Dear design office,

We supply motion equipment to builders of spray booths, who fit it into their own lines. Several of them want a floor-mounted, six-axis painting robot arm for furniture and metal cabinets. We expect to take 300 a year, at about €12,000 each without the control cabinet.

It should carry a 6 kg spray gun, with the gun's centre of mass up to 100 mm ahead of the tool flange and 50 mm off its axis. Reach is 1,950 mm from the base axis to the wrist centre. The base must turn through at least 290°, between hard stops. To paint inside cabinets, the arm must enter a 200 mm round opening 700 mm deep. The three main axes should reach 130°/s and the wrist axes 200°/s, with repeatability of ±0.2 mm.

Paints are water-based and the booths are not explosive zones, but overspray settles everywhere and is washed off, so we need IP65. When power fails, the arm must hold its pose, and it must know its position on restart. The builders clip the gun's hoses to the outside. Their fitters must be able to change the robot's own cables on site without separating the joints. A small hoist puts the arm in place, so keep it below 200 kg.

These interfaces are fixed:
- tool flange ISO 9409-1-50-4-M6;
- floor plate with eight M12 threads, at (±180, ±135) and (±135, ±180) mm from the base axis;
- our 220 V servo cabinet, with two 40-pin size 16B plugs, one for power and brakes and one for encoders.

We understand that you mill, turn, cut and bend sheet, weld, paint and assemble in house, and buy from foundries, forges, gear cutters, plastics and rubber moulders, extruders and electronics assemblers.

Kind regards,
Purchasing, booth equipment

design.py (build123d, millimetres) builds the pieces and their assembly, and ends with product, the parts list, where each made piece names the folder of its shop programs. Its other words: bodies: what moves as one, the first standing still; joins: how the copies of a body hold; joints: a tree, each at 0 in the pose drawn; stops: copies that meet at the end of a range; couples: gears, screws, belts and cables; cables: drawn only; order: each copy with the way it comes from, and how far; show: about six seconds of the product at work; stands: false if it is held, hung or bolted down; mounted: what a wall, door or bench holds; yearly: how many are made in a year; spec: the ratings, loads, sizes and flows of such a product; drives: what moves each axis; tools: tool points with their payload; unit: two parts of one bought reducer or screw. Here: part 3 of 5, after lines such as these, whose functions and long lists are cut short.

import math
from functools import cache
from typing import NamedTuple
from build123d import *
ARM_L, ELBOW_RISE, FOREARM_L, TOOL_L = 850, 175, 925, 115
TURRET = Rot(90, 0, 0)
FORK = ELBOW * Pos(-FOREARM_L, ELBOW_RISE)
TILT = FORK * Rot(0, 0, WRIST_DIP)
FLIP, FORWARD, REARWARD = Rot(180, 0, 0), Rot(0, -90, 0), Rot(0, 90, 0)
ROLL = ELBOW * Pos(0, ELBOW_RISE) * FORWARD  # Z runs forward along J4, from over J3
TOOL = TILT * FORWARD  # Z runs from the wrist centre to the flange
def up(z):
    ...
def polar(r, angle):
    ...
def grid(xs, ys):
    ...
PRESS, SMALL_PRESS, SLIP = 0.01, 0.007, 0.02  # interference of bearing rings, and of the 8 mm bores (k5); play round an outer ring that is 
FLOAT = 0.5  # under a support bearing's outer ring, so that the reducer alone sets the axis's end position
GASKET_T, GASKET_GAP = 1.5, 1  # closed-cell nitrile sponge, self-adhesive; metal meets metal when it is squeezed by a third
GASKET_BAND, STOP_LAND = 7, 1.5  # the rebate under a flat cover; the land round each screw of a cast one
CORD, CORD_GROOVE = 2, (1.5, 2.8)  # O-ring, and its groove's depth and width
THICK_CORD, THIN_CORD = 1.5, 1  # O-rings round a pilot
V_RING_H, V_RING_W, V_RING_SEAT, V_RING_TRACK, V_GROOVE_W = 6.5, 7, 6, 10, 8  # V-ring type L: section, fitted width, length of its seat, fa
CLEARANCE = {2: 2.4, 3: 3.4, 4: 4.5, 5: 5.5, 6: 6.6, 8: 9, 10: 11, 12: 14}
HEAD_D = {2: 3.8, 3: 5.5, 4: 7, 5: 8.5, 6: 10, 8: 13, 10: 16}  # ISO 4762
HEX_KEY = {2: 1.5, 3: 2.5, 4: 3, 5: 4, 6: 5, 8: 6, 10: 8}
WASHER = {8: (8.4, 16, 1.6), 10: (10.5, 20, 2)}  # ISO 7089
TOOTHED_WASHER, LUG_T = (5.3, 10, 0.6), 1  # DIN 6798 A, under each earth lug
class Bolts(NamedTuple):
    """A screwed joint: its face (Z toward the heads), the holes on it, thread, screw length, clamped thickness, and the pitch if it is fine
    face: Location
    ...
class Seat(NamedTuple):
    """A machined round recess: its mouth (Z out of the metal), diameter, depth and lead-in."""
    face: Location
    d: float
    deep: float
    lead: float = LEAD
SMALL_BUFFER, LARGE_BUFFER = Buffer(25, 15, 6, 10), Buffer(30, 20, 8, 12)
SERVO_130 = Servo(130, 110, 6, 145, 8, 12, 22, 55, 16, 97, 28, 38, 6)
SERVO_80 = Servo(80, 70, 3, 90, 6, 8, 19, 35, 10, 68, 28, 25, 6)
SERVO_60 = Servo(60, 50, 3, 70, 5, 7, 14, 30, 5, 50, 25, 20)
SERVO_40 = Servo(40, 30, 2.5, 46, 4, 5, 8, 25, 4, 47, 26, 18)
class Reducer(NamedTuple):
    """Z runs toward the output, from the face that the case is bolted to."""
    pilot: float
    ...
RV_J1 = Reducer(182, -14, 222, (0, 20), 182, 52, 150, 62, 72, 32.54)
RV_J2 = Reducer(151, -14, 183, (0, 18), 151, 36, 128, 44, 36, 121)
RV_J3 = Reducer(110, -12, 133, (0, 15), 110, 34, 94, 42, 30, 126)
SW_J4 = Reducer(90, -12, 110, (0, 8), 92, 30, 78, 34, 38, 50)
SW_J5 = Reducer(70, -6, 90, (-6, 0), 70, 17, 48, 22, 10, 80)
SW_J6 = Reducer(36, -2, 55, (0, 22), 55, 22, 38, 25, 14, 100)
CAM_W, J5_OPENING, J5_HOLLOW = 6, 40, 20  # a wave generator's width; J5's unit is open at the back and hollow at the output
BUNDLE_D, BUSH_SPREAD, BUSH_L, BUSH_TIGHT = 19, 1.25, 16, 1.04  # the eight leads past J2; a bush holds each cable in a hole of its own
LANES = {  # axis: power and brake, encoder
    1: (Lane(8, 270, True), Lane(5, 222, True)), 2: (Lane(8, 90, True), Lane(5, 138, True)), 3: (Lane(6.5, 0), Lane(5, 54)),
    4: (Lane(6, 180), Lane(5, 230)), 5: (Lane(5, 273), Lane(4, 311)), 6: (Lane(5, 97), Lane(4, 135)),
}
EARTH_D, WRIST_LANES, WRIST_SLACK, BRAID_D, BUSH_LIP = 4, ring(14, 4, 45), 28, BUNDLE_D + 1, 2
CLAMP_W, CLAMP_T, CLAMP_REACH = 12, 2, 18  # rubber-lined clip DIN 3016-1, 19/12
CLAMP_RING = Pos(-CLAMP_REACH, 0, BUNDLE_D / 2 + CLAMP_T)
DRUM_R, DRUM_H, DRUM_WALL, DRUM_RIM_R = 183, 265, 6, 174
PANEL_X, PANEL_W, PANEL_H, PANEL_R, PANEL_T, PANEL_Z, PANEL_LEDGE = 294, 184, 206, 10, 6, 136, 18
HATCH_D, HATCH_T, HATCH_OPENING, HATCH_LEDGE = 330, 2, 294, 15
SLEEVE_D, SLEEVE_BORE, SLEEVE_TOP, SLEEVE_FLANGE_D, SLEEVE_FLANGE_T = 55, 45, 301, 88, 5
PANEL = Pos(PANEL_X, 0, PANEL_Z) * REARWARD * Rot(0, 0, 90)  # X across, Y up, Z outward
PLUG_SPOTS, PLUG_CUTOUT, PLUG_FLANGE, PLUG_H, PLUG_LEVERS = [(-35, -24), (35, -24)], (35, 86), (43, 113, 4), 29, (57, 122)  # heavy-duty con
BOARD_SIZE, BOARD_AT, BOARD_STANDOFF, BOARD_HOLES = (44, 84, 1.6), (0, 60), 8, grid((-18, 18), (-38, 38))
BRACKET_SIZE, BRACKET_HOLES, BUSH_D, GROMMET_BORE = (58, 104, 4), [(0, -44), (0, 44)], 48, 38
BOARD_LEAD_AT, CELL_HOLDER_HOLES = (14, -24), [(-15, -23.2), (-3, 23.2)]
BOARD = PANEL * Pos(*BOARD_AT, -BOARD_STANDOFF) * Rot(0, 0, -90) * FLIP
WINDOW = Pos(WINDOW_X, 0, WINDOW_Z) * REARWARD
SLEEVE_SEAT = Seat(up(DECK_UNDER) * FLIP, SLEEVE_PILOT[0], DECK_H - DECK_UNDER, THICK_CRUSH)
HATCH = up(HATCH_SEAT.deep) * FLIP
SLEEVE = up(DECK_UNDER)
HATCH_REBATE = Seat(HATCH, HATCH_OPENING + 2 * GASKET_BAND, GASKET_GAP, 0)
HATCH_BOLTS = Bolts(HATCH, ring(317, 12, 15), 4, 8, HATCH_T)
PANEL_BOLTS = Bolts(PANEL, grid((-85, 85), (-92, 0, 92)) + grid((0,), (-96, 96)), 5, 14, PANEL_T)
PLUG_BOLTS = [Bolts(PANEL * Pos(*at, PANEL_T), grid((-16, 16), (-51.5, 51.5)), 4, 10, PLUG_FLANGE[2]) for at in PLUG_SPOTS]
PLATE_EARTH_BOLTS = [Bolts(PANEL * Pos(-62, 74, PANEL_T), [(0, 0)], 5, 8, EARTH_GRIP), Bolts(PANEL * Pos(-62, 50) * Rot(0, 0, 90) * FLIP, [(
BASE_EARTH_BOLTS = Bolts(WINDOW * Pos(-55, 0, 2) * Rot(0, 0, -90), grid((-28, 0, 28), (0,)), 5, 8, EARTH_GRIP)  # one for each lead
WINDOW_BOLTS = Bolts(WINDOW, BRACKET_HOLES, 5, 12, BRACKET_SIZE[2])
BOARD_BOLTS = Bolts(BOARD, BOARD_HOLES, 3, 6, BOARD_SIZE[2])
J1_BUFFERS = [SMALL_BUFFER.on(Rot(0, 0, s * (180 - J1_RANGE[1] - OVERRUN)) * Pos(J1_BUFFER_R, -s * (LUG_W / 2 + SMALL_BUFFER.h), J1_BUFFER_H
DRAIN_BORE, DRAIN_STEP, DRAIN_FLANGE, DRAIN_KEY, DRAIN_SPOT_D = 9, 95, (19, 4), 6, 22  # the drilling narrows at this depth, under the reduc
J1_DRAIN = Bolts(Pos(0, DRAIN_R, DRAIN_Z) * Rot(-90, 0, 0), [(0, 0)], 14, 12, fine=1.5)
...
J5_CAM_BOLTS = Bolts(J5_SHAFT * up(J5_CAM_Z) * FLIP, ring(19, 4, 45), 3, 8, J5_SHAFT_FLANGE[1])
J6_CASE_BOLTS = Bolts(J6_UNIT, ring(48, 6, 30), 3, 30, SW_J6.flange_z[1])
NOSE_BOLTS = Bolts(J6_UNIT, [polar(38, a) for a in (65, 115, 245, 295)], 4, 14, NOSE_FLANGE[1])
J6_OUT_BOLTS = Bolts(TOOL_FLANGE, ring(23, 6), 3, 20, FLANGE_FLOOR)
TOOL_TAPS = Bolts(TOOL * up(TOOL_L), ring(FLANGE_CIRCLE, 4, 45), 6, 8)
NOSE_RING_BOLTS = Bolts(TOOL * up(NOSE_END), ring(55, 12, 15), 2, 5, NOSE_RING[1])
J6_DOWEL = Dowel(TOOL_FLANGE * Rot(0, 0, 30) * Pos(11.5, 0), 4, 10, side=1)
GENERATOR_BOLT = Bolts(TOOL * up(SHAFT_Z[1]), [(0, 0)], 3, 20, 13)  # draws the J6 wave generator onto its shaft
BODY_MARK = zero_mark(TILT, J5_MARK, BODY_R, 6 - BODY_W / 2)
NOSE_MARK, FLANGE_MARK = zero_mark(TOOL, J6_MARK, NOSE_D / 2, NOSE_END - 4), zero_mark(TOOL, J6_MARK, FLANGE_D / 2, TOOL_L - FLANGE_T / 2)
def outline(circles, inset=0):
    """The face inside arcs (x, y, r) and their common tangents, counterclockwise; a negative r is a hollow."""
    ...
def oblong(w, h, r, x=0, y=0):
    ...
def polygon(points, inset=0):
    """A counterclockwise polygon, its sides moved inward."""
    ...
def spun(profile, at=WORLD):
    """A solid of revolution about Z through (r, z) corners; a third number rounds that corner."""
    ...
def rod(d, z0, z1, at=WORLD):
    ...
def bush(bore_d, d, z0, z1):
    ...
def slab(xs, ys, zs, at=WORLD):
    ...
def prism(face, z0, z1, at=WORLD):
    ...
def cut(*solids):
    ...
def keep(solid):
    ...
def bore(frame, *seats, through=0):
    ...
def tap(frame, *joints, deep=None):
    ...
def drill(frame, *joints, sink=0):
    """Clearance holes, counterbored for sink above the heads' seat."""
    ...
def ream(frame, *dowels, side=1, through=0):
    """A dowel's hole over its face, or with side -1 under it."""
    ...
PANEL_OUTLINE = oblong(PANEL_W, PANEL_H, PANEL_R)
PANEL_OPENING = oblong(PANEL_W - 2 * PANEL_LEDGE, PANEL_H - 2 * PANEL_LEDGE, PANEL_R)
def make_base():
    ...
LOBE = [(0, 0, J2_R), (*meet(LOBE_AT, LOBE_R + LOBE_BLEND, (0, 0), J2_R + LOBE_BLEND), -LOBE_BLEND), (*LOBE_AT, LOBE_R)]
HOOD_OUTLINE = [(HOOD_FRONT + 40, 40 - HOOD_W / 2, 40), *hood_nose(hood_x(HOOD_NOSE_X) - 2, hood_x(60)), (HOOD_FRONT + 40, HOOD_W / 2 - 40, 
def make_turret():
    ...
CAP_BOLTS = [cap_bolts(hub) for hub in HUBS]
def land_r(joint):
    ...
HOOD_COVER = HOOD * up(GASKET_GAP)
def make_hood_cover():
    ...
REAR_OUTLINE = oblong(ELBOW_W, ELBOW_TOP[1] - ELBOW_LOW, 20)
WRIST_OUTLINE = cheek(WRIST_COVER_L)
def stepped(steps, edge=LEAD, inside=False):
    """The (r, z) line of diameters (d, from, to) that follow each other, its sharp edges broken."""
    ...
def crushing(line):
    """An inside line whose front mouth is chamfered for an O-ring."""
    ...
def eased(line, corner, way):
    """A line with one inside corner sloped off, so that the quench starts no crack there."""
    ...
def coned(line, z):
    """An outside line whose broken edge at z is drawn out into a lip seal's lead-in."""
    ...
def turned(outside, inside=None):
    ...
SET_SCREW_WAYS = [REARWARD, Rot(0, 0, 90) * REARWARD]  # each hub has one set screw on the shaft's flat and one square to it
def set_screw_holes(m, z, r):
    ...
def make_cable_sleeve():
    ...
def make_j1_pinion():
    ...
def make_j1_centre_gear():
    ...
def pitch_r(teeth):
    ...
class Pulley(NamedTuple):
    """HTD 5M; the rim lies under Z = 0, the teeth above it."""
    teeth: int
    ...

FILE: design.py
WRIST_PULLEY, J4_MOTOR_PULLEY, J4_PULLEY = Pulley(WRIST_TEETH, SERVO_40.shaft), Pulley(J4_TEETH[0], SERVO_60.shaft), Pulley(J4_TEETH[1], SW_J4.hub)


def toothed(size):
    with BuildSketch() as teeth:
        Circle(size.r)
        with PolarLocations(size.groove_r, size.teeth):
            Circle(GROOVE_D / 2, mode=Mode.SUBTRACT)
        fillet(teeth.vertices(), TOOTH_TIP_R)
    with BuildPart() as pulley:
        add(turned(*size.lines))
        with BuildSketch():
            Circle(size.r + 1)
            add(teeth.sketch, mode=Mode.SUBTRACT)
        extrude(amount=PULLEY_W, mode=Mode.SUBTRACT)
        set_screw_holes(3, PULLEY_W / 2, size.r)
    return pulley.part


def make_wrist_pulley():
    return toothed(WRIST_PULLEY)


def make_j4_motor_pulley():
    return toothed(J4_MOTOR_PULLEY)


def make_j4_pulley():
    return toothed(J4_PULLEY)


COLLAR_BACK = J4_FACE + SW_J4.out_z
COLLAR_H, COLLAR_SHOULDER = COLLAR_Z[1] - COLLAR_BACK, ELBOW_FRONT - COLLAR_BACK
COLLAR_SEAL = COLLAR_SHOULDER + V_RING_W  # the floor of the V-ring's groove
COLLAR_LINES = (stepped([(J4_BEARING[0] + PRESS, -2, COLLAR_SHOULDER), (J4_BEARING[0] + 7, COLLAR_SHOULDER, COLLAR_SEAL - V_RING_SEAT),
                         (2 * J4_SPIGOT_R, COLLAR_SEAL - V_RING_SEAT, COLLAR_Z[0] - COLLAR_BACK), (2 * NOSE_R, COLLAR_Z[0] - COLLAR_BACK, COLLAR_H)]),
                crushing(stepped([(SW_J4.out, -2, 0), (GUIDE_D, 0, COLLAR_FLOOR), (COLLAR_RECESS, COLLAR_FLOOR, COLLAR_H)], inside=True)))


def make_j4_collar():
    with BuildPart() as collar:
        add(turned(*COLLAR_LINES))
        cut(bush(2 * J4_SPIGOT_R, 2 * (J4_SPIGOT_R + V_GROOVE_W), COLLAR_SHOULDER, COLLAR_SEAL))
        drill(COLLAR, J4_OUT_BOLTS)
        ream(COLLAR, J4_DOWEL, through=COLLAR_FLOOR)
        ream(COLLAR, TUBE_DOWELS[0], side=-1)
        bore(COLLAR, COLLAR_MARK)
        tap(COLLAR, TUBE_REAR_BOLTS)
        tap(COLLAR, GUIDE_BOLTS, deep=COLLAR_FLOOR + 1)
    return collar.part


GUIDE = COLLAR * up(COLLAR_FLOOR)
GUIDE_L = COLLAR_BACK + COLLAR_FLOOR - GUIDE_END
GUIDE_LINES = (stepped([(GUIDE_D - 0.2, -GUIDE_L, 0), (GUIDE_FLANGE[0], 0, GUIDE_FLANGE[1])]), stepped([(GUIDE_BORE, -GUIDE_L, GUIDE_FLANGE[1])], inside=True))


def make_cable_guide():
    with BuildPart() as guide:
        add(turned(*GUIDE_LINES))
        drill(GUIDE, GUIDE_BOLTS)
    return guide.part


SPIGOT_D = COLLAR_RECESS - 0.05


def flange_lines(d, t, stock=0):
    """stock stays on the spigot and the joint face until the tube is welded in."""
    bore_d = COLLAR_RECESS - 10
    seam, backing = t + WELD_NECK, TUBE_D - 2 * TUBE_WALL - 0.4
    outside = stepped([(SPIGOT_D + 2 * stock, -TUBE_SPIGOT, -stock), (d, -stock, t), (TUBE_D, t, seam), (backing, seam, seam + WELD_BACKING)])
    return eased(outside, (TUBE_D / 2, t), [(1, 0), (0, 1)]), stepped([(bore_d, -TUBE_SPIGOT, t - 4), (backing - 5, t - 4, seam + WELD_BACKING)], inside=True)


def make_rear_tube_flange():
    with BuildPart() as flange:
        add(turned(*flange_lines(*REAR_FLANGE)))
        drill(TUBE_REAR, TUBE_REAR_BOLTS)
        ream(TUBE_REAR, TUBE_DOWELS[0])
    return flange.part


def make_front_tube_flange():
    with BuildPart() as flange:
        add(turned(*flange_lines(*FRONT_FLANGE)))
        drill(TUBE_FRONT, TUBE_FRONT_BOLTS)
        ream(TUBE_FRONT, TUBE_DOWELS[1])
    return flange.part


def make_forearm_tube():
    with BuildPart() as tube:
        with BuildSketch():
            Circle(TUBE_D / 2)
            Circle(TUBE_D / 2 - TUBE_WALL, mode=Mode.SUBTRACT)
        extrude(amount=TUBE_L)
    return tube.part


def make_hose_pad():
    """Its underside is milled to the tube's radius."""
    with BuildPart() as pad:
        add(prism(outline([(*at, TUBE_PAD_R) for at in TUBE_HOSE_TAPS.spots]), -TUBE_PAD_H - 1, 0))
        cut(rod(TUBE_D, -40, 40, up(-TUBE_PAD_H - TUBE_D / 2) * Rot(90, 0, 0)))
        tap(TUBE_PADS[0], TUBE_HOSE_TAPS)
    return pad.part


def body_outline(beyond):
    """The body from the side, carried on by beyond past the nose's joint face."""
    (front, front_w), (rear, rear_w), c = BODY_FRONT, BODY_REAR, BODY_CORNER
    blend = lambda w: (math.sqrt((BODY_R + BODY_BLEND) ** 2 - (w / 2 + BODY_BLEND) ** 2), w / 2 + BODY_BLEND)
    (fx, fy), (rx, ry) = blend(front_w), blend(rear_w)
    low = [(c - front - beyond, c - front_w / 2, c), (-fx, -fy, -BODY_BLEND), (0, 0, BODY_R), (rx, -ry, -BODY_BLEND), (rear - c, c - rear_w / 2, c)]
    return low + [(x, -y, r) for x, y, r in low[::-1]]


def make_tilting_body():
    with BuildPart() as body:
        with BuildSketch(Plane.XY.offset(-BODY_W / 2)):
            add(outline(body_outline(BODY_CORNER)))
        extrude(amount=BODY_W)
        fillet([e for face in body.faces().filter_by(Axis.Z) for e in face.edges()], BODY_EDGE)
        split(bisect_by=Plane.YZ.offset(-BODY_FRONT[0]))
        bore(TILT, TRUNNION_RECESS, TRUNNION_SEAT, J5_CLEARING, J5_OUT_SEAT, J5_SHAFT_SEAT, J6_SEAT, CARTRIDGE_SEAT, BODY_MARK)
        cut(rod(BEARING_SHOULDER, -BODY_W / 2, 0))
        drill(TILT, J5_OUT_BOLTS)
        tap(TILT, J6_CASE_BOLTS, NOSE_BOLTS)
    return body.part


TRUNNION_BACK, TRUNNION_STEP, TRUNNION_END = SHAFT_BEARINGS[0], FORK_W / 2 - J5_BEARING_SEAT.deep, FORK_W / 2 + TRUNNION_LIP[1]
TRUNNION_LINES = (coned(stepped([(TRUNNION_PILOT - 0.04, TRUNNION_BACK, TRUNNION_SHOULDER), (TRUNNION_SEAL[0], TRUNNION_SHOULDER, TRUNNION_STEP), (J5_BEARING[0] + PRESS, TRUNNION_STEP, FORK_W / 2),
                                 (TRUNNION_LIP[0], FORK_W / 2, TRUNNION_END)], 0.3), TRUNNION_SHOULDER),
                  stepped([(BEARING_D, TRUNNION_BACK, TRUNNION_BACK + BEARING_W), (BEARING_SHOULDER, TRUNNION_BACK + BEARING_W, SHAFT_BEARINGS[1]), (BEARING_D, SHAFT_BEARINGS[1], TRUNNION_END)], 0.3, inside=True))


def make_j5_trunnion():
    with BuildPart() as trunnion:
        add(turned(*TRUNNION_LINES))
        drill(TILT, J5_OUT_BOLTS, sink=6)
    return trunnion.part


CARTRIDGE_SHOULDER, CARTRIDGE_REBATE, CARTRIDGE_END = (BODY_FRONT[0] + SW_J6.back - z for z in (CARTRIDGE_COLLAR, CORD_GROOVE[0], CARTRIDGE_GAP))
CARTRIDGE_LINES = (stepped([(CARTRIDGE_D - 0.04, TRUNNION_BACK, CARTRIDGE_SHOULDER), (SW_J6.pilot - 0.4, CARTRIDGE_SHOULDER, CARTRIDGE_REBATE), (CARTRIDGE_RING, CARTRIDGE_REBATE, CARTRIDGE_END)], 0.3),
                   stepped([(BEARING_D, TRUNNION_BACK, TRUNNION_BACK + BEARING_W), (BEARING_SHOULDER, TRUNNION_BACK + BEARING_W, SHAFT_BEARINGS[1]),
                            (BEARING_D, SHAFT_BEARINGS[1], SHAFT_BEARINGS[1] + BEARING_W + 1), (BEARING_D + 1.5, SHAFT_BEARINGS[1] + BEARING_W + 1, CARTRIDGE_END)], 0.3, inside=True))


def make_j6_bearing_sleeve():
    return turned(*CARTRIDGE_LINES)


CLIP_Z = SHAFT_BEARINGS[1] + BEARING_W
SHAFT_LINE = stepped([(MITRE_BORE - 0.02, SHAFT_Z[0], MITRE_BACK), (SHAFT_COLLAR, MITRE_BACK, SHAFT_BEARINGS[0]), (SMALL_BEARING[0] + SMALL_PRESS, SHAFT_BEARINGS[0], CLIP_Z), (SMALL_BEARING[0] - 0.02, CLIP_Z + CLIP[2], SHAFT_Z[1])], 0.3)
SHAFT_FLATS = [(MITRE_BORE / 2 - 0.5, SHAFT_Z[0], MITRE_BACK - 1), (SERVO_40.flat, CLIP_Z + 2, SHAFT_Z[1])]  # from the axis, start, end


def make_wrist_shaft():
    with BuildPart() as shaft:
        add(turned(SHAFT_LINE))
        cut(rod(12, CLIP_Z, CLIP_Z + CLIP[2] + 0.1) - rod(CLIP[0], CLIP_Z, CLIP_Z + 1))
        cut(*[slab((r, 10), (-5, 5), (z0, z1)) for r, z0, z1 in SHAFT_FLATS])
        tap(TOOL, GENERATOR_BOLT)
    return shaft.part


J5_SHAFT_OUT = J5_SHAFT_BEARINGS[1] + BEARING_W
J5_SHAFT_LINE = stepped([(SMALL_BEARING[0] + SMALL_PRESS, J5_SHAFT_BEARINGS[0], J5_SHAFT_BEARINGS[0] + BEARING_W), (SHAFT_COLLAR, J5_SHAFT_BEARINGS[0] + BEARING_W, J5_CAM_Z - J5_SHAFT_FLANGE[1]),
                         (J5_SHAFT_FLANGE[0], J5_CAM_Z - J5_SHAFT_FLANGE[1], J5_CAM_Z), (SW_J5.hub - 0.02, J5_CAM_Z, J5_SHAFT_BEARINGS[1]),
                         (SMALL_BEARING[0] + SMALL_PRESS, J5_SHAFT_BEARINGS[1], J5_SHAFT_OUT), (SMALL_BEARING[0] - 0.02, J5_SHAFT_OUT + 1, SHAFT_Z[1])], 0.3)
J5_SHAFT_FLAT = (SERVO_40.flat, J5_SHAFT_OUT + 2, SHAFT_Z[1])


def make_j5_input_shaft():
    r, *ends = J5_SHAFT_FLAT
    with BuildPart() as shaft:
        add(turned(J5_SHAFT_LINE))
        cut(slab((r, 10), (-5, 5), ends))
        drill(J5_SHAFT, J5_CAM_BOLTS)
    return shaft.part


J5_CAP_Z = -J5_FACE - SW_J5.back
J5_CAP_RING_R, J5_CAP_END = (J5_CAP_RING + THICK_CORD) / 2, J5_SHAFT_OUT + J5_CAP_SHOULDER
J5_CAP_LINES = (stepped([(J5_OPENING - 0.02, J5_CAP_Z - J5_CAP_SPIGOT, J5_CAP_Z), (J5_CAP_D, J5_CAP_Z, J5_CAP_Z + J5_CAP_T), (J5_CAP_BOSS, J5_CAP_Z + J5_CAP_T, J5_CAP_END)], 0.3),
                stepped([(BEARING_D, J5_CAP_Z - J5_CAP_SPIGOT, J5_SHAFT_OUT), (BEARING_SHOULDER, J5_SHAFT_OUT, J5_CAP_END)], 0.3, inside=True))


def make_j5_bearing_cap():
    wide, deep = J5_CAP_GROOVE
    with BuildPart() as cap:
        add(turned(*J5_CAP_LINES))
        cut(bush(2 * J5_CAP_RING_R - wide, 2 * J5_CAP_RING_R + wide, J5_CAP_Z, J5_CAP_Z + deep))
        drill(J5_SHAFT, J5_CASE_BOLTS)
    return cap.part


NOSE_H, NOSE_BORE = NOSE_END - BODY_FRONT[0], SW_J6.flange + 0.1
NOSE_LINES = (stepped([(NOSE_FLANGE[0], 0, NOSE_FLANGE[1]), (NOSE_D, NOSE_FLANGE[1], NOSE_H)]),
              [(NOSE_REBATE[0] / 2, 0), (NOSE_REBATE[0] / 2, NOSE_REBATE[1]), (NOSE_BORE / 2, NOSE_REBATE[1])]
              + stepped([(NOSE_BORE, 0, NOSE_STEP - BODY_FRONT[0]), (NOSE_SEAL[1] - 6, NOSE_STEP - BODY_FRONT[0], NOSE_H - NOSE_SEAL[2]), (NOSE_SEAL[1], NOSE_H - NOSE_SEAL[2], NOSE_H)], inside=True)[2:])


def make_wrist_nose():
    with BuildPart() as nose:
        add(turned(*NOSE_LINES))
        keep(slab((-NOSE_D / 2 - 0.3, NOSE_D / 2 + 0.3), (-NOSE_D, NOSE_D), (0, NOSE_H)))
        drill(J6_UNIT, NOSE_BOLTS)
        tap(J6_UNIT, NOSE_RING_BOLTS)
        bore(J6_UNIT, NOSE_MARK)
    return nose.part


FLANGE_H = TOOL_L - BODY_FRONT[0] - SW_J6.out_z
FLANGE_LINE = stepped([(FLANGE_PILOT[0] - 0.08, -FLANGE_PILOT[1], 0), (NOSE_SEAL[0], 0, FLANGE_H - FLANGE_T), (FLANGE_D, FLANGE_H - FLANGE_T, FLANGE_H)])
FLANGE_SEAT = Seat(TOOL * up(TOOL_L), *FLANGE_RECESS)
DOWEL_SEAT = Seat(TOOL * Pos(0, FLANGE_CIRCLE / 2, TOOL_L), FLANGE_DOWEL, FLANGE_T + 1, 0)


def make_tool_flange():
    with BuildPart() as flange:
        add(turned(FLANGE_LINE))
        bore(TOOL_FLANGE, FLANGE_SEAT, DOWEL_SEAT, FLANGE_MARK)
        ream(TOOL_FLANGE, J6_DOWEL)
        drill(TOOL_FLANGE, J6_OUT_BOLTS, sink=FLANGE_H)
        tap(TOOL_FLANGE, TOOL_TAPS, deep=FLANGE_T + 1)
    return flange.part

def spots_in(frame, *joints):
    return [(p.position.X, p.position.Y) for j in joints for p in j.places(frame)]


def plate(shape, t, holes=(), windows=()):
    """A flat piece: its outline, round holes as (d, spots), and windows."""
    with BuildPart() as flat:
        with BuildSketch():
            add(shape)
            for window in windows:
                add(window, mode=Mode.SUBTRACT)
            for d, spots in holes:
                with Locations(*spots):
                    Circle(d / 2, mode=Mode.SUBTRACT)
        extrude(amount=t)
    return flat.part


def disc(d):
    return Face(Wire.make_circle(d / 2))


def slot(x, y, d, play, angle=0):
    return Pos(x, y) * Rot(0, 0, angle) * outline([(play, 0, d / 2), (-play, 0, d / 2)])


def make_base_hatch():
    return plate(disc(HATCH_D), HATCH_T, [(CLEARANCE[4], HATCH_BOLTS.spots)])


BOARD_STANDOFFS = Bolts(BOARD * up(-BOARD_STANDOFF), BOARD_HOLES, 3, 0)


def make_connector_plate():
    return plate(outline(PANEL_OUTLINE, 0.5), PANEL_T,
                 [(CLEARANCE[5], PANEL_BOLTS.spots), (4, spots_in(PANEL, *PLUG_BOLTS)), (5, spots_in(PANEL, *PLATE_EARTH_BOLTS)), (3, spots_in(PANEL, BOARD_STANDOFFS))],
                 [outline(oblong(*PLUG_CUTOUT, 3, *at)) for at in PLUG_SPOTS])


def hub_cap(hub, joint):
    return plate(outline(hub.cap), CAP_T, [(CLEARANCE[4], spots_in(hub.frame, joint))])


def make_shoulder_hub_cap():
    return hub_cap(LOW_HUB, CAP_BOLTS[0])


def make_arm_cap():
    return hub_cap(TOP_HUB, CAP_BOLTS[1])


def make_pinion_retainer():
    return plate(disc(RETAINER_D), RETAINER_T, [(CLEARANCE[6], [(0, 0)])])


def make_nose_ring():
    return plate(disc(NOSE_D), NOSE_RING[1], [(NOSE_RING[0], [(0, 0)]), (CLEARANCE[2], NOSE_RING_BOLTS.spots)])


def make_harness_bracket():
    return plate(outline(oblong(*BRACKET_SIZE[:2], 20)), BRACKET_SIZE[2], [(BUSH_D, [(0, 0)]), (CLEARANCE[5], BRACKET_HOLES)])


def make_plug_plate():
    (right, left), (a, b, c, d) = [(*at, 7) for at in PLUG_PLATE_BOLTS.spots], [(*at, 13) for at in WRIST_SOCKET_SPOTS]
    return plate(outline([a, right, b, c, left, d]), PLUG_PLATE_T, [(J4_BUSH_D, [(0, 0)]), (WRIST_SOCKET_D + 0.3, WRIST_SOCKET_SPOTS), (CLEARANCE[5], PLUG_PLATE_BOLTS.spots)])


def make_j4_motor_plate():
    side, low, ear, (post_x, post_y) = SERVO_60.frame / 2 + 1, -J4_CENTRES - SERVO_60.frame / 2 - 0.5, 8, POST_SPOTS[1]
    half = [(side - 3, low + 3, 3), (side + 4, post_y - 14, -4), (post_x, post_y - 2, ear), (post_x, post_y + 1, ear), (27, post_y + 5, 4)]
    shape = outline(half + [(0, 0, -18)] + [(-x, y, r) for x, y, r in half[::-1]])
    return plate(shape, J4_PLATE_T, [(SERVO_60.pilot + 0.3, [(0, -J4_CENTRES)]), (5, spots_in(J4_PLATE, J4_MOTOR_BOLTS))], [slot(x, y, CLEARANCE[5], 1.5, 90) for x, y in POST_SPOTS])


WRIST_PLATES = [side * Pos(WRIST_MOTOR_X, -WRIST_MOTOR_Y, LEDGE_Z) for side in CHEEKS]


def make_wrist_motor_plate():
    side, ear = SERVO_40.frame / 2 + 0.5, LEDGE_X - WRIST_MOTOR_X + 9
    return plate(outline(oblong(side + ear, 2 * side, 3, (ear - side) / 2)), WRIST_PLATE_T,
                 [(SERVO_40.pilot + 0.3, [(0, 0)]), (4, spots_in(WRIST_PLATES[1], WRIST_MOTOR_BOLTS[1]))],
                 [slot(x, y, CLEARANCE[4], 1.5) for x, y in spots_in(WRIST_PLATES[1], LEDGE_BOLTS[1])])


def gasket(outside, inside, frame, joint, ear):
    spots = spots_in(frame, joint)
    return plate(outside, GASKET_T, [(2 * land_r(joint) + 0.2, spots)], [inside - [Pos(at) * disc(2 * ear) for at in spots]])


def make_panel_gasket():
    return plate(outline(PANEL_OPENING, 0.3 - GASKET_BAND), GASKET_T, windows=[outline(PANEL_OPENING)])


def make_hatch_gasket():
    return plate(disc(HATCH_REBATE.d - 0.6), GASKET_T, [(HATCH_OPENING, [(0, 0)])])


def cap_gasket(hub):
    return plate(outline(hub.cap, CAP_GASKET[0] + 0.3), GASKET_T, windows=[outline(hub.cap, CAP_GASKET[1])])


def make_shoulder_cap_gasket():
    return cap_gasket(LOW_HUB)


def make_arm_cap_gasket():
    return cap_gasket(TOP_HUB)


def make_hood_gasket():
    return gasket(outline(HOOD_OUTLINE, 2), outline(HOOD_OUTLINE, 9), HOOD, HOOD_BOLTS, 7)


def make_shoulder_gasket():
    return gasket(outline(LOBE, 1), outline(LOBE, J2_R - J2_ROOM_R), J2_COVER_BOLTS.face, J2_COVER_BOLTS, 8)


def make_elbow_gasket():
    return gasket(disc(2 * J3_R - 1), disc(2 * J3_ROOM_R), J3_COVER_BOLTS.face, J3_COVER_BOLTS, 7)


def make_rear_gasket():
    return gasket(outline(REAR_OUTLINE, 0.5), outline(REAR_OUTLINE, 7), REAR, REAR_BOLTS, 10)


def make_wrist_gasket():
    return gasket(outline(WRIST_OUTLINE, 0.3), outline(WRIST_OUTLINE, 5), WRIST_COVER_BOLTS[1].face, WRIST_COVER_BOLTS[1], 6.5)


def make_battery_board():
    return plate(outline(oblong(*BOARD_SIZE[:2], 2)), BOARD_SIZE[2], [(3.2, BOARD_HOLES), (2.6, CELL_HOLDER_HOLES)])


def hexagon(across_flats):
    return Face(Wire.make_polygon([polar(across_flats / math.sqrt(3), a) for a in range(0, 360, 60)]))


@cache
def make_cap_screw(m, length):
    r, head = m / 2, HEAD_D[m] / 2
    with BuildPart() as screw:
        add(spun([(0, -length), (r - 0.4, -length), (r, 0.4 - length), (r, 0), (head, 0), (head, 0.9 * m), (head - 0.1 * m, m), (0, m)]))
        cut(prism(hexagon(HEX_KEY[m]), 0.45 * m, m))
    return screw.part


@cache
def make_set_screw(m, length):
    with BuildPart() as screw:
        add(spun([(0, -length), (m / 2 - 0.4, -length), (m / 2, 0.4 - length), (m / 2, 0), (0, 0)]))
        cut(prism(hexagon(m / 2), -0.4 * length, 0))
    return screw.part


@cache
def make_bearing_ring(size, outer):
    """The row of balls is drawn with the inner ring"""
    bore_d, d, w = size
    split, ball = bore_d + 0.32 * (d - bore_d), 0.1 * (d - bore_d)
    with BuildPart() as race:
        add(bush(split + 0.1, d, 0, w) if outer else bush(bore_d, split, 0, w))
        with Locations((0, 0, w / 2)):
            Torus(split / 2, ball + 0.02 * outer, mode=Mode.SUBTRACT if outer else Mode.ADD)
    return race.part


def make_lip_seal(bore_d, d, w):
    """Its lip is 0.5 into the shaft, its rubber case 0.1 into the seat."""
    r, R = bore_d / 2, d / 2 + 0.1
    return spun([(r + 0.2, 0), (r + 2, 0), (r + 2, w - 2), (R - 1.5, w - 2), (R - 1.5, 0), (R, 0), (R, w), (r + 0.5, w), (r + 0.5, 2.5), (r - 0.5, 1)])


def make_v_ring(r):
    """Its back is on Z = 0 and its lip 0.6 into the face opposite. It is stretched on by 9 %, of which 0.8 a side is drawn"""
    free, tip = r - 0.8, r + V_RING_H
    return spun([(free, 0), (tip, 0), (tip, 2.5), (r + 2.2, 4.2), (tip, V_RING_W - 1), (tip - 0.6, V_RING_W + 0.6), (r + 0.3, 5), (r, 3.8), (free, 3.8)])


def make_o_ring(bore_d, cord):
    with BuildPart() as o_ring:
        Torus((bore_d + cord) / 2, cord / 2)
    return o_ring.part


def cable_bush(d, holes):
    return plate(disc(BUSH_TIGHT * d), BUSH_L, [(size, [at]) for size, at in holes])


def grooved_bush(d, t, holes):
    """Its groove holds it in a hole d of a plate t thick, which squeezes it onto the cables."""
    with BuildPart() as grommet:
        add(plate(disc(d + 2 * BUSH_LIP), BUSH_L, [(size, [at]) for size, at in holes]))
        cut(bush(d + 1, 2 * d, (BUSH_L - t) / 2, (BUSH_L + t) / 2))
    return grommet.part


def make_j1_cable_bush():
    return grooved_bush(BUSH_D, BRACKET_SIZE[2], [(EARTH_D, (0, 0))] + [(lane.d, tuple(BUSH_SPREAD * v for v in lane.at)) for pair in LANES.values() for lane in pair])


WRIST_HOLES = [(lane.d, at) for lane, at in zip(LANES[5] + LANES[6], WRIST_LANES)]


def make_j4_cable_bush():
    return grooved_bush(J4_BUSH_D, PLUG_PLATE_T, WRIST_HOLES)


def make_fork_cable_bush():
    return cable_bush(FORK_BORE, WRIST_HOLES)


def make_sleeve_grommet():
    return cable_bush(SLEEVE_BORE, [(GROMMET_BORE, (0, 0))])


def make_cable_clamp():
    with BuildPart() as clamp:
        add(rod(BUNDLE_D + 2 * CLAMP_T, -CLAMP_W / 2, CLAMP_W / 2, CLAMP_RING * TURRET))
        add(slab((1 - CLAMP_REACH, CLAMP_W / 2), (-CLAMP_W / 2, CLAMP_W / 2), (0, CLAMP_T)))
        cut(rod(BUNDLE_D, -CLAMP_W, CLAMP_W, CLAMP_RING * TURRET), rod(5.3, 0, CLAMP_T))
    return clamp.part


def make_wrist_socket():
    """Its flange lies on Z = 0; the shell points to -Z."""
    d, t = WRIST_SOCKET_FLANGE
    return turned(stepped([(12, -19, -9), (WRIST_SOCKET_D, -9, 0), (d, 0, t), (13, t, 10)]))


def make_socket_nut():
    return plate(hexagon(WRIST_SOCKET_NUT[0]), WRIST_SOCKET_NUT[1], [(WRIST_SOCKET_D, [(0, 0)])])


def make_wrist_plug():
    """Coupling ring and moulded shell, in the socket's coordinates."""
    with BuildPart() as plug:
        add(turned(stepped([(10, -WRIST_PLUG_L, -42), (14, -42, -22), (15, -22, -11)])))
        cut(rod(12, -19, 0))
    return plug.part


def make_washer(m):
    bore_d, d, t = WASHER[m]
    return bush(bore_d, d, 0, t)


def make_toothed_washer():
    bore_d, d, t = TOOTHED_WASHER
    return bush(bore_d, d, 0, t)


def make_circlip():
    with BuildPart() as clip:
        add(bush(CLIP[0], CLIP[1], 0, CLIP[2]))
        cut(slab((0, 10), (-1, 1), (0, 1)))
    return clip.part


def make_buffer(b):
    return spun([(0, -b.stud), (b.m / 2, -b.stud), (b.m / 2, 0), (b.d / 2, 0), (b.d / 2, b.h, 2), (0, b.h)])


def make_dowel(d, length):
    return turned(stepped([(d, 0, length)], 0.3))


def make_screw_plug(port, flange, key):
    """Its sealing ring lies in a groove under the flange, and is not drawn"""
    d, t = flange
    with BuildPart() as plug:
        add(turned(stepped([(port.m, -port.length, 0), (d, 0, t)])))
        cut(prism(hexagon(key), -2, t))
    return plug.part


def make_standoff(m, length, across_flats, stud):
    with BuildPart() as post:
        add(prism(hexagon(across_flats), 0, length))
        add(rod(m, -stud, 0))
        cut(rod(m, length - min(length - 1, 2 * m), length))
    return post.part


def make_connector():
    with BuildPart() as plug:
        add(prism(outline(oblong(*PLUG_FLANGE[:2], 5)), 0, PLUG_FLANGE[2]))
        add(prism(outline(oblong(PLUG_FLANGE[0], PLUG_CUTOUT[1] + 7, 5)), 0, PLUG_H))
        cut(prism(outline(oblong(*PLUG_CUTOUT, 3)), 12, PLUG_H))
        add(prism(outline(oblong(PLUG_CUTOUT[0] - 1, PLUG_CUTOUT[1] - 4, 3)), -12, 0))
        add([rod(2.5, 12, 22, Pos(at)) for at in grid((-10, 0, 10), range(-35, 36, 10))])
        wide, long = PLUG_LEVERS
        for turn in (Rot(0, 0, 0), Rot(0, 0, 180)):  # the two locking levers, on their pivots
            add(rod(7, -wide / 2, wide / 2, turn * Pos(0, 28, 8) * REARWARD) - slab((-PLUG_FLANGE[0] / 2 + 1, PLUG_FLANGE[0] / 2 - 1), (0, long), (0, PLUG_H), turn))
            lever = outline([(28, 8, 6), (long / 2 - 4, PLUG_H - 2, 4), (36, PLUG_H - 2, 4)])
            add([prism(lever, x, x + 2, turn * Rot(0, 90, 0) * Rot(0, 0, 90)) for x in (-wide / 2 + 1, wide / 2 - 3)])
            add(rod(5, -wide / 2 + 2, wide / 2 - 2, turn * Pos(0, long / 2 - 3, PLUG_H - 2) * REARWARD))
        drill(PLUG_BOLTS[0].face, PLUG_BOLTS[0])
    return plug.part


def make_earth_lug():
    return plate(outline([(0, 0, 5), (-16, 0, 2.5)]), LUG_T, [(5.3, [(0, 0)])])


# A servo's Z runs out along its shaft from the mounting face; its sockets are on +Y.
SOCKET = (14, 10, 14)


def servo_section(s):
    half, notch = s.frame / 2, s.circle / 2 - HEAD_D[s.screw] / 2 - 1
    cutback = notch * math.sqrt(2) - half
    return polygon([(x * a, y * b) for a, b, flip in ((1, 1, 1), (-1, 1, -1), (-1, -1, 1), (1, -1, -1)) for x, y in [(half, cutback), (cutback, half)][::flip]])


def sockets(s):
    """Where the power lead and the encoder lead plug in."""
    return [(0, s.frame / 2 + SOCKET[1], 10 - s.stator_l), (0, 0.33 * s.frame + SOCKET[1], -s.stator_l - s.brake_l - s.encoder_l / 2)]


def socket_body(at):
    return slab((-SOCKET[0] / 2, SOCKET[0] / 2), (-SOCKET[1] - 3, 0), (-SOCKET[2] / 2, SOCKET[2] / 2), Pos(at))


@cache
def make_servo_stator(s):
    with BuildPart() as stator:
        add(prism(outline(oblong(s.frame, s.frame, s.frame / 7 if s.frame > 100 else s.frame / 12)), -s.flange, 0))
        add(prism(servo_section(s), -s.stator_l, -s.flange))
        add(rod(s.pilot - 0.03, 0, s.pilot_h))
        add(socket_body(sockets(s)[0]))
        cut(rod(0.5 * s.frame + 1, 7 - s.stator_l, -s.flange - 3), rod(s.shaft + 4.05, -s.stator_l, s.pilot_h))
        cut(*[rod(CLEARANCE[s.screw], -s.flange, 0, Pos(at)) for at in s.spots])
    return stator.part


@cache
def make_servo_brake(s):
    with BuildPart() as brake:
        add(prism(servo_section(s), -s.stator_l - s.brake_l, -s.stator_l))
        cut(rod(0.6 * s.frame + 1, -s.stator_l - 8.2, -s.stator_l - 3.8), rod(s.shaft + 4.05, -s.stator_l - s.brake_l, -s.stator_l))
    return brake.part


@cache
def make_servo_encoder(s):
    front = -s.stator_l - s.brake_l
    with BuildPart() as encoder:
        add(spun([(0, front - s.encoder_l), (0.33 * s.frame, front - s.encoder_l, 3), (0.33 * s.frame, front), (0, front)]))
        add(socket_body(sockets(s)[1]))
        cut(rod(0.66 * s.frame - 5, front - s.encoder_l + 3, front))
    return encoder.part


@cache
def make_servo_rotor(s):
    front = -s.stator_l - s.brake_l
    with BuildPart() as rotor:
        add(rod(s.shaft + 4, front - 8, s.collar))
        add(rod(0.5 * s.frame, 8 - s.stator_l, -s.flange - 4))  # magnets
        add(rod(0.6 * s.frame, -s.stator_l - 8, -s.stator_l - 4))  # brake disc
        add(rod(0.45 * s.frame, front - 8, front - 6))  # code disc
        add(spun([(0, 0), (s.shaft / 2, 0), (s.shaft / 2, s.shaft_l - 0.5), (s.shaft / 2 - 0.5, s.shaft_l), (0, s.shaft_l)]))
        if s.key:
            add(slab((0, s.shaft / 2 + 2.5), (-s.key / 2, s.key / 2), (s.collar + 3, s.shaft_l - 3)))
            cut(rod(6, s.shaft_l - 16, s.shaft_l))
        else:
            cut(slab((s.flat, s.shaft), (-s.shaft, s.shaft), (s.collar + 2, s.shaft_l)))
    return rotor.part


class Drive(NamedTuple):
    """A reducer in its place, with the screws of its case and of its output."""
    size: Reducer
    frame: Location
    case_bolts: Bolts
    out_bolts: Bolts
    dowels: tuple = ()


J1_DRIVE = Drive(RV_J1, J1_UNIT, J1_CASE_BOLTS, J1_OUT_BOLTS, (J1_DOWEL,))
J2_DRIVE = Drive(RV_J2, J2_UNIT, J2_CASE_BOLTS, J2_OUT_BOLTS, (HUB_DOWELS[0],))
J3_DRIVE = Drive(RV_J3, J3_UNIT, J3_CASE_BOLTS, J3_OUT_BOLTS, (HUB_DOWELS[1],))
J4_DRIVE = Drive(SW_J4, J4_UNIT, J4_CASE_BOLTS, J4_OUT_BOLTS, (J4_DOWEL,))
J5_DRIVE = Drive(SW_J5, J5_UNIT, J5_CASE_BOLTS, J5_OUT_BOLTS)
J6_DRIVE = Drive(SW_J6, J6_UNIT, J6_CASE_BOLTS, J6_OUT_BOLTS, (J6_DOWEL,))


def case_blank(u):
    f0, f1 = u.flange_z
    steps = [(u.pilot - 0.03, u.back, f0), (u.flange, f0, f1), (u.body - 0.03, f1, u.body_z)]
    return turned(stepped([s for s in steps if s[2] > s[1]]))


def races(u):
    """Where the main bearings lie: bore, outside, from, to."""
    if u in (RV_J1, RV_J2, RV_J3):
        return [(u.out - 6, u.out + 8, z, z + 8) for z in (u.back + 2, u.body_z - 10)]
    return [(u.out - 3, u.out + 4, u.body_z - 5, u.body_z - 1)]


def make_main_bearing(u):
    bore_d, d, z0, z1 = races(u)[0]
    return bush(bore_d, d - 0.04, 0.02, z1 - z0 - 0.02)


def disc_zone(u):
    return u.back + 12, u.back + 12 + (u.body_z - u.back - 24) / 2 if u is not RV_J1 else u.back + 34


def make_cycloid_discs(u, hollow):
    """The two lobed discs, half a turn apart on their eccentrics."""
    z0, z1 = disc_zone(u)
    with BuildPart() as discs:
        for shift, a, b in ((1, z0, (z0 + z1) / 2), (-1, (z0 + z1) / 2, z1)):
            with BuildSketch(Plane.XY.offset(a)):
                with Locations((shift, 0)):
                    Circle(u.out / 2 + 3)
                    with PolarLocations(u.out / 2 + 4, 39):
                        Circle(3, mode=Mode.SUBTRACT)
                Circle(hollow / 2 + 6, mode=Mode.SUBTRACT)
            extrude(amount=b - a)
    return discs.part


def make_pilot_ring(u):
    with BuildPart() as o_ring:
        with Locations((0, 0, u.back / 2)):
            Torus(u.pilot / 2 - CORD_GROOVE[0] + CORD / 2, CORD / 2)
    return o_ring.part


def face_ring_r(u):
    return (J1_HOLLOW if u is RV_J1 else u.hub) / 2 + 7


def make_face_ring(u):
    """In the carrier's face, between its bore and its screws."""
    with BuildPart() as o_ring:
        with Locations((0, 0, u.out_z - CORD_GROOVE[0] + CORD / 2)):
            Torus(face_ring_r(u), CORD / 2)
    return o_ring.part


def make_cycloidal_case(drive):
    u = drive.size
    with BuildPart() as case:
        add(case_blank(u))
        cut(rod(u.out + 0.1, u.back, u.body_z), rod(u.out + 9, disc_zone(u)[0] - 0.2, disc_zone(u)[1] + 0.2), *[rod(d, z0, z1) for _, d, z0, z1 in races(u)])
        cut(bush(u.pilot - 2 * CORD_GROOVE[0], u.pilot + 1, (u.back - CORD_GROOVE[1]) / 2, (u.back + CORD_GROOVE[1]) / 2))
        drill(drive.frame, drive.case_bolts)
    return case.part


def make_cycloidal_carrier(drive):
    u = drive.size
    with BuildPart() as carrier:
        add(turned(stepped([(u.out - 0.03, u.back, u.out_z)])))
        cut(bush(u.hub + 12, u.flange, *disc_zone(u)), *[bush(*race) for race in races(u)])
        cut(rod(u.hub + 0.1, u.back, u.out_z - 10), rod(J1_HOLLOW if u is RV_J1 else u.hub + 0.1, u.back, u.out_z))
        cut(bush(2 * face_ring_r(u) - CORD_GROOVE[1], 2 * face_ring_r(u) + CORD_GROOVE[1], u.out_z - CORD_GROOVE[0], u.out_z))
        if u is RV_J1:
            cut(rod(J1_BEARING[1], J1_INPUT_SEAT, J1_INPUT_SEAT + J1_BEARING[2]))
        tap(drive.frame, drive.out_bolts)
        for dowel in drive.dowels:
            ream(drive.frame, dowel, side=-1)
    return carrier.part


J1_INPUT_TOP, J1_INPUT_SEAT = J1_FACE - WHEEL_LOW, 24


def make_j1_input():
    """The hollow centre gear shaft: one ball bearing carries it in the reducer, and one over the wheel in the turret."""
    u, (journal, _, w), upper = RV_J1, J1_BEARING, J1_FACE - J1_BEARING_Z
    outside = [(journal + PRESS, upper - w, upper), (WHEEL_BORE - 0.02, upper, J1_INPUT_TOP), (96, J1_INPUT_TOP, u.back - 0.5), (u.hub, u.back - 0.5, J1_INPUT_SEAT), (journal, J1_INPUT_SEAT, J1_INPUT_SEAT + w)]
    with BuildPart() as shaft:
        add(turned(stepped(outside), stepped([(J1_HOLLOW, upper - w, J1_INPUT_SEAT + w)], inside=True)))
        tap(J1_UNIT, WHEEL_BOLTS, deep=11)
    return shaft.part


def make_j1_input_bearing():
    """An open ball bearing, which lets the old grease down into the carrier's bore."""
    bore_d, d, w = J1_BEARING
    with BuildPart() as whole:
        add([bush(bore_d + 0.1, bore_d + 6, 0.05, w - 0.05), bush(d - 6, d, 0.05, w - 0.05)])
        with Locations((0, 0, w / 2)), PolarLocations((bore_d + d) / 4, 20):
            Sphere(2.8)
    return whole.part


def make_input_gear(u, s, motor_face):
    """The reducer's input gear, keyed to the motor's shaft."""
    start, end = s.collar - motor_face, s.shaft_l - motor_face
    with BuildPart() as gear:
        add(turned(stepped([(u.hub, start, end + 4), (u.hub - 12, end + 4, u.out_z - 10)])))
        cut(rod(CLEARANCE[6], start, u.out_z), rod(s.shaft + 0.02, start, end + 1), slab((0, s.shaft / 2 + 2.8), (-s.key / 2, s.key / 2), (start, end + 1)))
    return gear.part


def cup(u):
    """The flexspline's radius, where its teeth begin, and where its flange begins."""
    return u.out / 2 - 4, u.back + (13 if u is SW_J4 else 4), u.out_z - (12 if u is SW_J4 else 11)


def j4_input_seat(z):
    """Its shoulder touches the outer ring only."""
    _, d, w = J4_INPUT_BEARING
    cut(rod(d, z, z + w), rod(d - J4_INPUT_STEP, z - 1, z + w + 1))


def make_circular_spline(drive):
    u = drive.size
    r, teeth, flange = cup(u)
    with BuildPart() as case:
        add(case_blank(u))
        cut(rod(u.hub + 0.1, u.back, u.body_z), rod(2 * r + 0.2, teeth - 1, u.body_z), rod(u.out + 0.1, flange - 0.5, u.body_z), *[rod(d, z0, z1) for _, d, z0, z1 in races(u)])
        drill(drive.frame, drive.case_bolts)
        if u is SW_J4:
            j4_input_seat(J4_INPUT_SEATS[0])
            tap(drive.frame, POST_STUDS)
        if u is SW_J5:
            cut(rod(J5_OPENING, u.back, teeth))
    return case.part


def make_flexspline(drive):
    u = drive.size
    r, teeth, flange = cup(u)
    with BuildPart() as output:
        add(turned(stepped([(2 * r, teeth, flange), (u.out - 0.03, flange, u.out_z)], 0.2)))
        cut(rod(2 * r - 1.6, teeth, flange), *[bush(*race) for race in races(u)])
        if u is SW_J4:
            cut(rod(J4_HOLLOW, teeth, u.out_z))
            j4_input_seat(J4_INPUT_SEATS[1])
        if u is SW_J5:
            cut(rod(J5_HOLLOW, teeth, u.out_z))
        if u is SW_J6:
            cut(rod(FLANGE_PILOT[0], u.out_z - FLANGE_PILOT[1] - 1, u.out_z), rod(HEAD_D[3] + 1.5, teeth, u.out_z))
        tap(drive.frame, drive.out_bolts)
        for dowel in drive.dowels:
            ream(drive.frame, dowel, side=-1)
    return output.part


def make_wave_generator(u, start=None, flat=0):
    """start is where its hub begins; J5's has none, and is screwed to a flange on its shaft."""
    r, teeth, _ = cup(u)
    with BuildPart() as generator:
        with BuildSketch(Plane.XY.offset(teeth)):
            Ellipse(r - 0.85, r - 1.4)
        extrude(amount=CAM_W)
        if u is SW_J5:
            cut(rod(u.hub, teeth, teeth + CAM_W))
            tap(J5_UNIT, J5_CAM_BOLTS, deep=CAM_W)
        else:
            add(rod(u.hub, start, teeth))
        if flat:
            cut(slab((flat, u.hub), (-u.hub, u.hub), (start, u.back - 2)))
        if u is SW_J4:
            (journal, _, w), (rear, front) = J4_INPUT_BEARING, J4_INPUT_SEATS
            add([rod(journal + PRESS, rear, front + w), rod(journal + J4_INPUT_STEP, rear + w, front)])
            cut(rod(J4_HOLLOW, start, u.out_z))
        if u is SW_J6:
            cut(rod(SMALL_BEARING[0] + 0.02, start, SHAFT_Z[1] - BODY_FRONT[0]) - slab((SERVO_40.flat + 0.02, 10), (-5, 5), (start + 1, 0)))
            drill(J6_UNIT, GENERATOR_BOLT)
    return generator.part

def make_belt(teeth, centres):
    """Round two pulleys, the first at the origin and the second on +X."""
    wheels = [(x, 0, pitch_r(z) - BELT_LINE) for x, z in zip((0, centres), teeth)]
    return prism(outline(wheels, -BELT_T) - outline(wheels, -0.02), -BELT_W / 2, BELT_W / 2)


def make_mitre_gear():
    """The cones' apex is the origin; the hub points along +Z."""
    pitch = MITRE_MODULE * MITRE_TEETH / 2
    toe, slant = 1 - MITRE_FACE / (pitch * math.sqrt(2)), MITRE_MODULE / math.sqrt(2)
    flank = [(-1.3, 0.9), (0, 0.7), (0.95, 0.28)]  # height over the pitch cone and half thickness, in modules
    heel = [Vector(pitch + h * slant, side * w * MITRE_MODULE, pitch - h * slant) for side, row in ((-1, flank), (1, flank[::-1])) for h, w in row]
    root_r, root_z = pitch - 1.2 * slant, pitch + 1.2 * slant
    with BuildPart() as gear:
        add(spun([(MITRE_BORE / 2, toe * root_z), (toe * root_r, toe * root_z), (root_r, root_z), (MITRE_HUB / 2, root_z + 1.2), (MITRE_HUB / 2, MITRE_BACK), (MITRE_BORE / 2, MITRE_BACK)]))
        tooth = Solid.make_loft([Wire.make_polygon([p * f for p in heel]) for f in (toe + 0.01, 0.99)], ruled=True)
        add([Rot(0, 0, 360 * k / MITRE_TEETH) * tooth for k in range(MITRE_TEETH)])
        set_screw_holes(3, MITRE_SCREW, MITRE_HUB / 2)
    return gear.part


# ================================================================ where the small parts sit
PULLEY_OUT, PULLEY_IN = up(-PULLEY_W / 2), Rot(180, 0, 0) * up(-PULLEY_W / 2)  # about the belt's middle, the rim on one side or the other
J6_SHAFT = TOOL * Rot(0, 0, 180 / MITRE_TEETH)
J6_GENERATOR = J6_SHAFT * up(BODY_FRONT[0])
SHAFTS = [TILT, J6_SHAFT]
WRIST_PULLEYS = [*[motor * up(WRIST_BELT_Z - LEDGE_Z) * PULLEY_OUT for motor in WRIST_MOTORS], FORK * up(-WRIST_BELT_Z) * PULLEY_OUT, TILT * up(WRIST_BELT_Z) * PULLEY_IN]
J4_MOTOR_WHEEL = J4_MOTOR * up(J4_BELT_Z - J4_BULKHEAD + POST_L + J4_PLATE_T) * PULLEY_OUT
J4_WHEEL = ROLL * up(J4_BELT_Z) * PULLEY_IN
J4_BELT = ROLL * Pos(0, -J4_CENTRES, J4_BELT_Z) * Rot(0, 0, 90)
WRIST_BELTS = [side * up(WRIST_BELT_Z) * Rot(0, 0, WRIST_BELT_ANGLE) for side in CHEEKS]
J4_FLAT = SW_J4.hub / 2 - 1
J2_INPUT, J3_INPUT = J2_MOTOR * up(J2_MOTOR_FACE - J2_FACE), J3_MOTOR * up(J3_MOTOR_FACE - J3_FACE)
SMALL_BEARINGS = [shaft * up(z) for shaft in SHAFTS for z in SHAFT_BEARINGS] + [J5_SHAFT * up(z) for z in J5_SHAFT_BEARINGS]
J4_INPUT_BEARINGS = [J4_UNIT * up(z) for z in J4_INPUT_SEATS]
J4_BEARING_AT, J5_BEARING_AT = (seat.face * up(FLOAT - seat.deep) for seat in (J4_BEARING_SEAT, J5_BEARING_SEAT))
MOTORS = {SERVO_130: [J1_MOTOR, J2_MOTOR], SERVO_80: [J3_MOTOR], SERVO_60: [J4_MOTOR], SERVO_40: WRIST_MOTORS}


def squeezed(face):
    return face * up((GASKET_GAP - GASKET_T) / 2)


def sunk(face):
    return face * up(-(GASKET_GAP + GASKET_T) / 2)


def in_corners(cord, *faces):
    return [face * up(-cord / 2) for face in faces]


def set_screws(hubs, length):
    """For hubs (place, height, the shaft's flat and diameter): all those on the flats, then all the others."""
    return [hub * up(z) * turn * up((d / 2 if k else flat) + length) for k, turn in enumerate(SET_SCREW_WAYS) for hub, z, flat, d in hubs]


# A pulley's set screws end below the floors of their grooves, clear of the belt's teeth
LONG_SET_SCREWS = set_screws([(p, PULLEY_W / 2, SERVO_40.flat, SERVO_40.shaft) for p in WRIST_PULLEYS] + [(J4_MOTOR_WHEEL, PULLEY_W / 2, SERVO_60.flat, SERVO_60.shaft)], 5)
SHORT_SET_SCREWS = set_screws([(shaft, MITRE_SCREW, SHAFT_FLATS[0][0], MITRE_BORE - 0.02) for shaft in SHAFTS], 4)
J4_SET_SCREWS = [set_screws([(J4_WHEEL, PULLEY_W / 2, J4_FLAT, SW_J4.hub)], length)[k] for k, length in enumerate((4, 3))]
GREASE_PLUGS = [place for port in (J1_GREASE, *HUB_DRAINS) for place in port.places()]
INLET_PLUGS = [place for port in (J2_GREASE, J3_GREASE) for place in port.places(z=-1)]  # sunk in the barrels; each seats on the step at its thread's end
EARTH_POINTS = [place for joint in (*PLATE_EARTH_BOLTS, BASE_EARTH_BOLTS, ARM_EARTH_BOLT) for place in joint.places()]
EARTH_LUGS = [place * up(TOOTHED_WASHER[2]) for place in EARTH_POINTS]
LARGE_DOWELS, SMALL_DOWELS = [J1_DOWEL, *HUB_DOWELS, J4_DOWEL], [*TUBE_DOWELS, J6_DOWEL]
FORK_BUSH = FORK * Pos(FORK_BUSH_X + BUSH_L, 0) * FORWARD * Rot(0, 0, 90)
GROMMET = SLEEVE * up(1 - SLEEVE_FLANGE_T)
SCREWED = {
    "base": [HATCH_BOLTS, PANEL_BOLTS, *PLUG_BOLTS, *PLATE_EARTH_BOLTS, BASE_EARTH_BOLTS, WINDOW_BOLTS, BOARD_BOLTS, SLEEVE_BOLTS, J1_OUT_BOLTS],
    "turret": [J1_CASE_BOLTS, J1_MOTOR_BOLTS, BRACKET_BOLTS, HOOD_CLAMP_BOLT, HOOD_BOLTS, J2_CASE_BOLTS, J2_MOTOR_BOLTS, J2_COVER_BOLTS],
    "J1 input": [WHEEL_BOLTS],
    "J1 rotor": [PINION_BOLT],
    "J2 rotor": [J2_DRAW_BOLT],
    "J3 rotor": [J3_DRAW_BOLT],
    "lower arm": [*HUB_BOLTS, *CAP_BOLTS, *ARM_CLAMP_BOLTS, ARM_EARTH_BOLT],
    "elbow": [J3_CASE_BOLTS, J3_MOTOR_BOLTS, J3_COVER_BOLTS, REAR_BOLTS, J4_CASE_BOLTS, J4_PLATE_BOLTS, J4_MOTOR_BOLTS, PLUG_PLATE_BOLTS, ELBOW_CLAMP_BOLT],
    "forearm": [J4_OUT_BOLTS, GUIDE_BOLTS, TUBE_REAR_BOLTS, TUBE_FRONT_BOLTS, J5_CASE_BOLTS, *LEDGE_BOLTS, *WRIST_MOTOR_BOLTS, *WRIST_COVER_BOLTS],
    "J5 input": [J5_CAM_BOLTS],
    "wrist": [J5_OUT_BOLTS, J6_CASE_BOLTS, NOSE_BOLTS, NOSE_RING_BOLTS],
    "J6 input": [GENERATOR_BOLT],
    "flange": [J6_OUT_BOLTS],
}
SCREWS = [(joint, place) for joints in SCREWED.values() for joint in joints for place in joint.places(z=joint.grip)]


def screws(m, length):
    return [place * make_cap_screw(m, length) for joint, place in SCREWS if (joint.m, joint.length) == (m, length)]


def copies(piece, places):
    return [place * piece for place in places]


if __name__ == "__main__":
    assembly = Compound(children=[
        make_base(),  # Base-1
        sunk(HATCH) * make_hatch_gasket(),  # Hatch gasket-1
        HATCH * make_base_hatch(),  # Base hatch-1
        *copies(make_buffer(SMALL_BUFFER), [stud.face for stud in J1_BUFFERS + J3_BUFFERS]),  # Buffer
        *copies(make_buffer(LARGE_BUFFER), [stud.face for stud in J2_BUFFERS]),  # J2 buffer
        J1_DRAIN.face * make_screw_plug(J1_DRAIN, DRAIN_FLANGE, DRAIN_KEY),  # Drain plug-1
        sunk(PANEL) * make_panel_gasket(),  # Panel gasket-1
        PANEL * make_connector_plate(),  # Connector plate-1
        PLUG_BOLTS[0].face * make_connector(),  # Power connector-1
        PLUG_BOLTS[1].face * make_connector(),  # Encoder connector-1
        *copies(make_earth_lug(), EARTH_LUGS),  # Earth lug
        *copies(make_toothed_washer(), EARTH_POINTS),  # Toothed washer
        *copies(make_standoff(3, BOARD_STANDOFF, 5.5, PANEL_T), BOARD_STANDOFFS.places()),  # Board standoff
        BOARD * make_battery_board(),  # Battery board-1
        SLEEVE * make_cable_sleeve(),  # Cable sleeve-1
        SLEEVE_SEAT.face * up(-THICK_CORD / 2) * make_o_ring(SLEEVE_SEAT.d, THICK_CORD),  # Sleeve O-ring-1
        GROMMET * make_sleeve_grommet(),  # Sleeve grommet-1
        up(DRUM_H + V_RING_W) * FLIP * make_v_ring(J1_SPIGOT_R),  # J1 V-ring-1
        TURRET * make_turret(),  # Turret-1
        J1_UNIT * make_cycloidal_case(J1_DRIVE),  # J1 reducer case-1
        J1_UNIT * make_pilot_ring(RV_J1),  # J1 O-ring-1
        J1_UNIT * make_face_ring(RV_J1),  # J1 carrier O-ring-1
        J1_UNIT * make_cycloidal_carrier(J1_DRIVE),  # J1 reducer carrier-1
        J1_UNIT * make_cycloid_discs(RV_J1, RV_J1.hub + 0.1),  # J1 cycloid discs-1
        *copies(make_main_bearing(RV_J1), [J1_UNIT * up(race[2]) for race in races(RV_J1)]),  # J1 main bearing
        J1_UNIT * make_j1_input(),  # J1 reducer input-1
        J1_UNIT * up(J1_INPUT_SEAT) * make_j1_input_bearing(),  # J1 input bearing-1
        up(J1_BEARING_Z) * make_bearing_ring(J1_BEARING, True),  # J1 bearing outer ring-1
        up(J1_BEARING_Z) * make_bearing_ring(J1_BEARING, False),  # J1 bearing inner ring-1
        WHEEL * make_j1_centre_gear(),  # J1 centre gear-1
        PINION * make_j1_pinion(),  # J1 pinion-1
        PINION_BOLT.face * make_pinion_retainer(),  # Pinion retainer-1
        J1_SEAL_SEAT.face * FLIP * make_lip_seal(SLEEVE_D, J1_SEAL_SEAT.d, J1_SEAL_SEAT.deep),  # Sleeve seal-1
        *copies(make_servo_stator(SERVO_130), MOTORS[SERVO_130]),  # Servo 130 stator
        *copies(make_servo_rotor(SERVO_130), MOTORS[SERVO_130]),  # Servo 130 rotor
        *copies(make_servo_brake(SERVO_130), MOTORS[SERVO_130]),  # Servo 130 brake
        *copies(make_servo_encoder(SERVO_130), MOTORS[SERVO_130]),  # Servo 130 encoder
        *copies(make_o_ring(SERVO_130.pilot, THICK_CORD), in_corners(THICK_CORD, J1_MOTOR_SEAT.face, J2_MOTOR_SEAT.face)),  # O-ring 110
        *copies(make_harness_bracket(), [WINDOW, BRACKET_BOLTS.face]),  # Harness bracket
        *copies(make_j1_cable_bush(), J1_BUSHES),  # J1 cable bush
        *copies(make_cable_clamp(), CLAMPS),  # Cable clip
        squeezed(HOOD_BOLTS.face) * make_hood_gasket(),  # Hood gasket-1
        HOOD_COVER * make_hood_cover(),  # Hood cover-1
        J2_UNIT * make_cycloidal_case(J2_DRIVE),  # J2 reducer case-1
        J2_UNIT * make_pilot_ring(RV_J2),  # J2 O-ring-1
        J2_UNIT * make_face_ring(RV_J2),  # J2 carrier O-ring-1
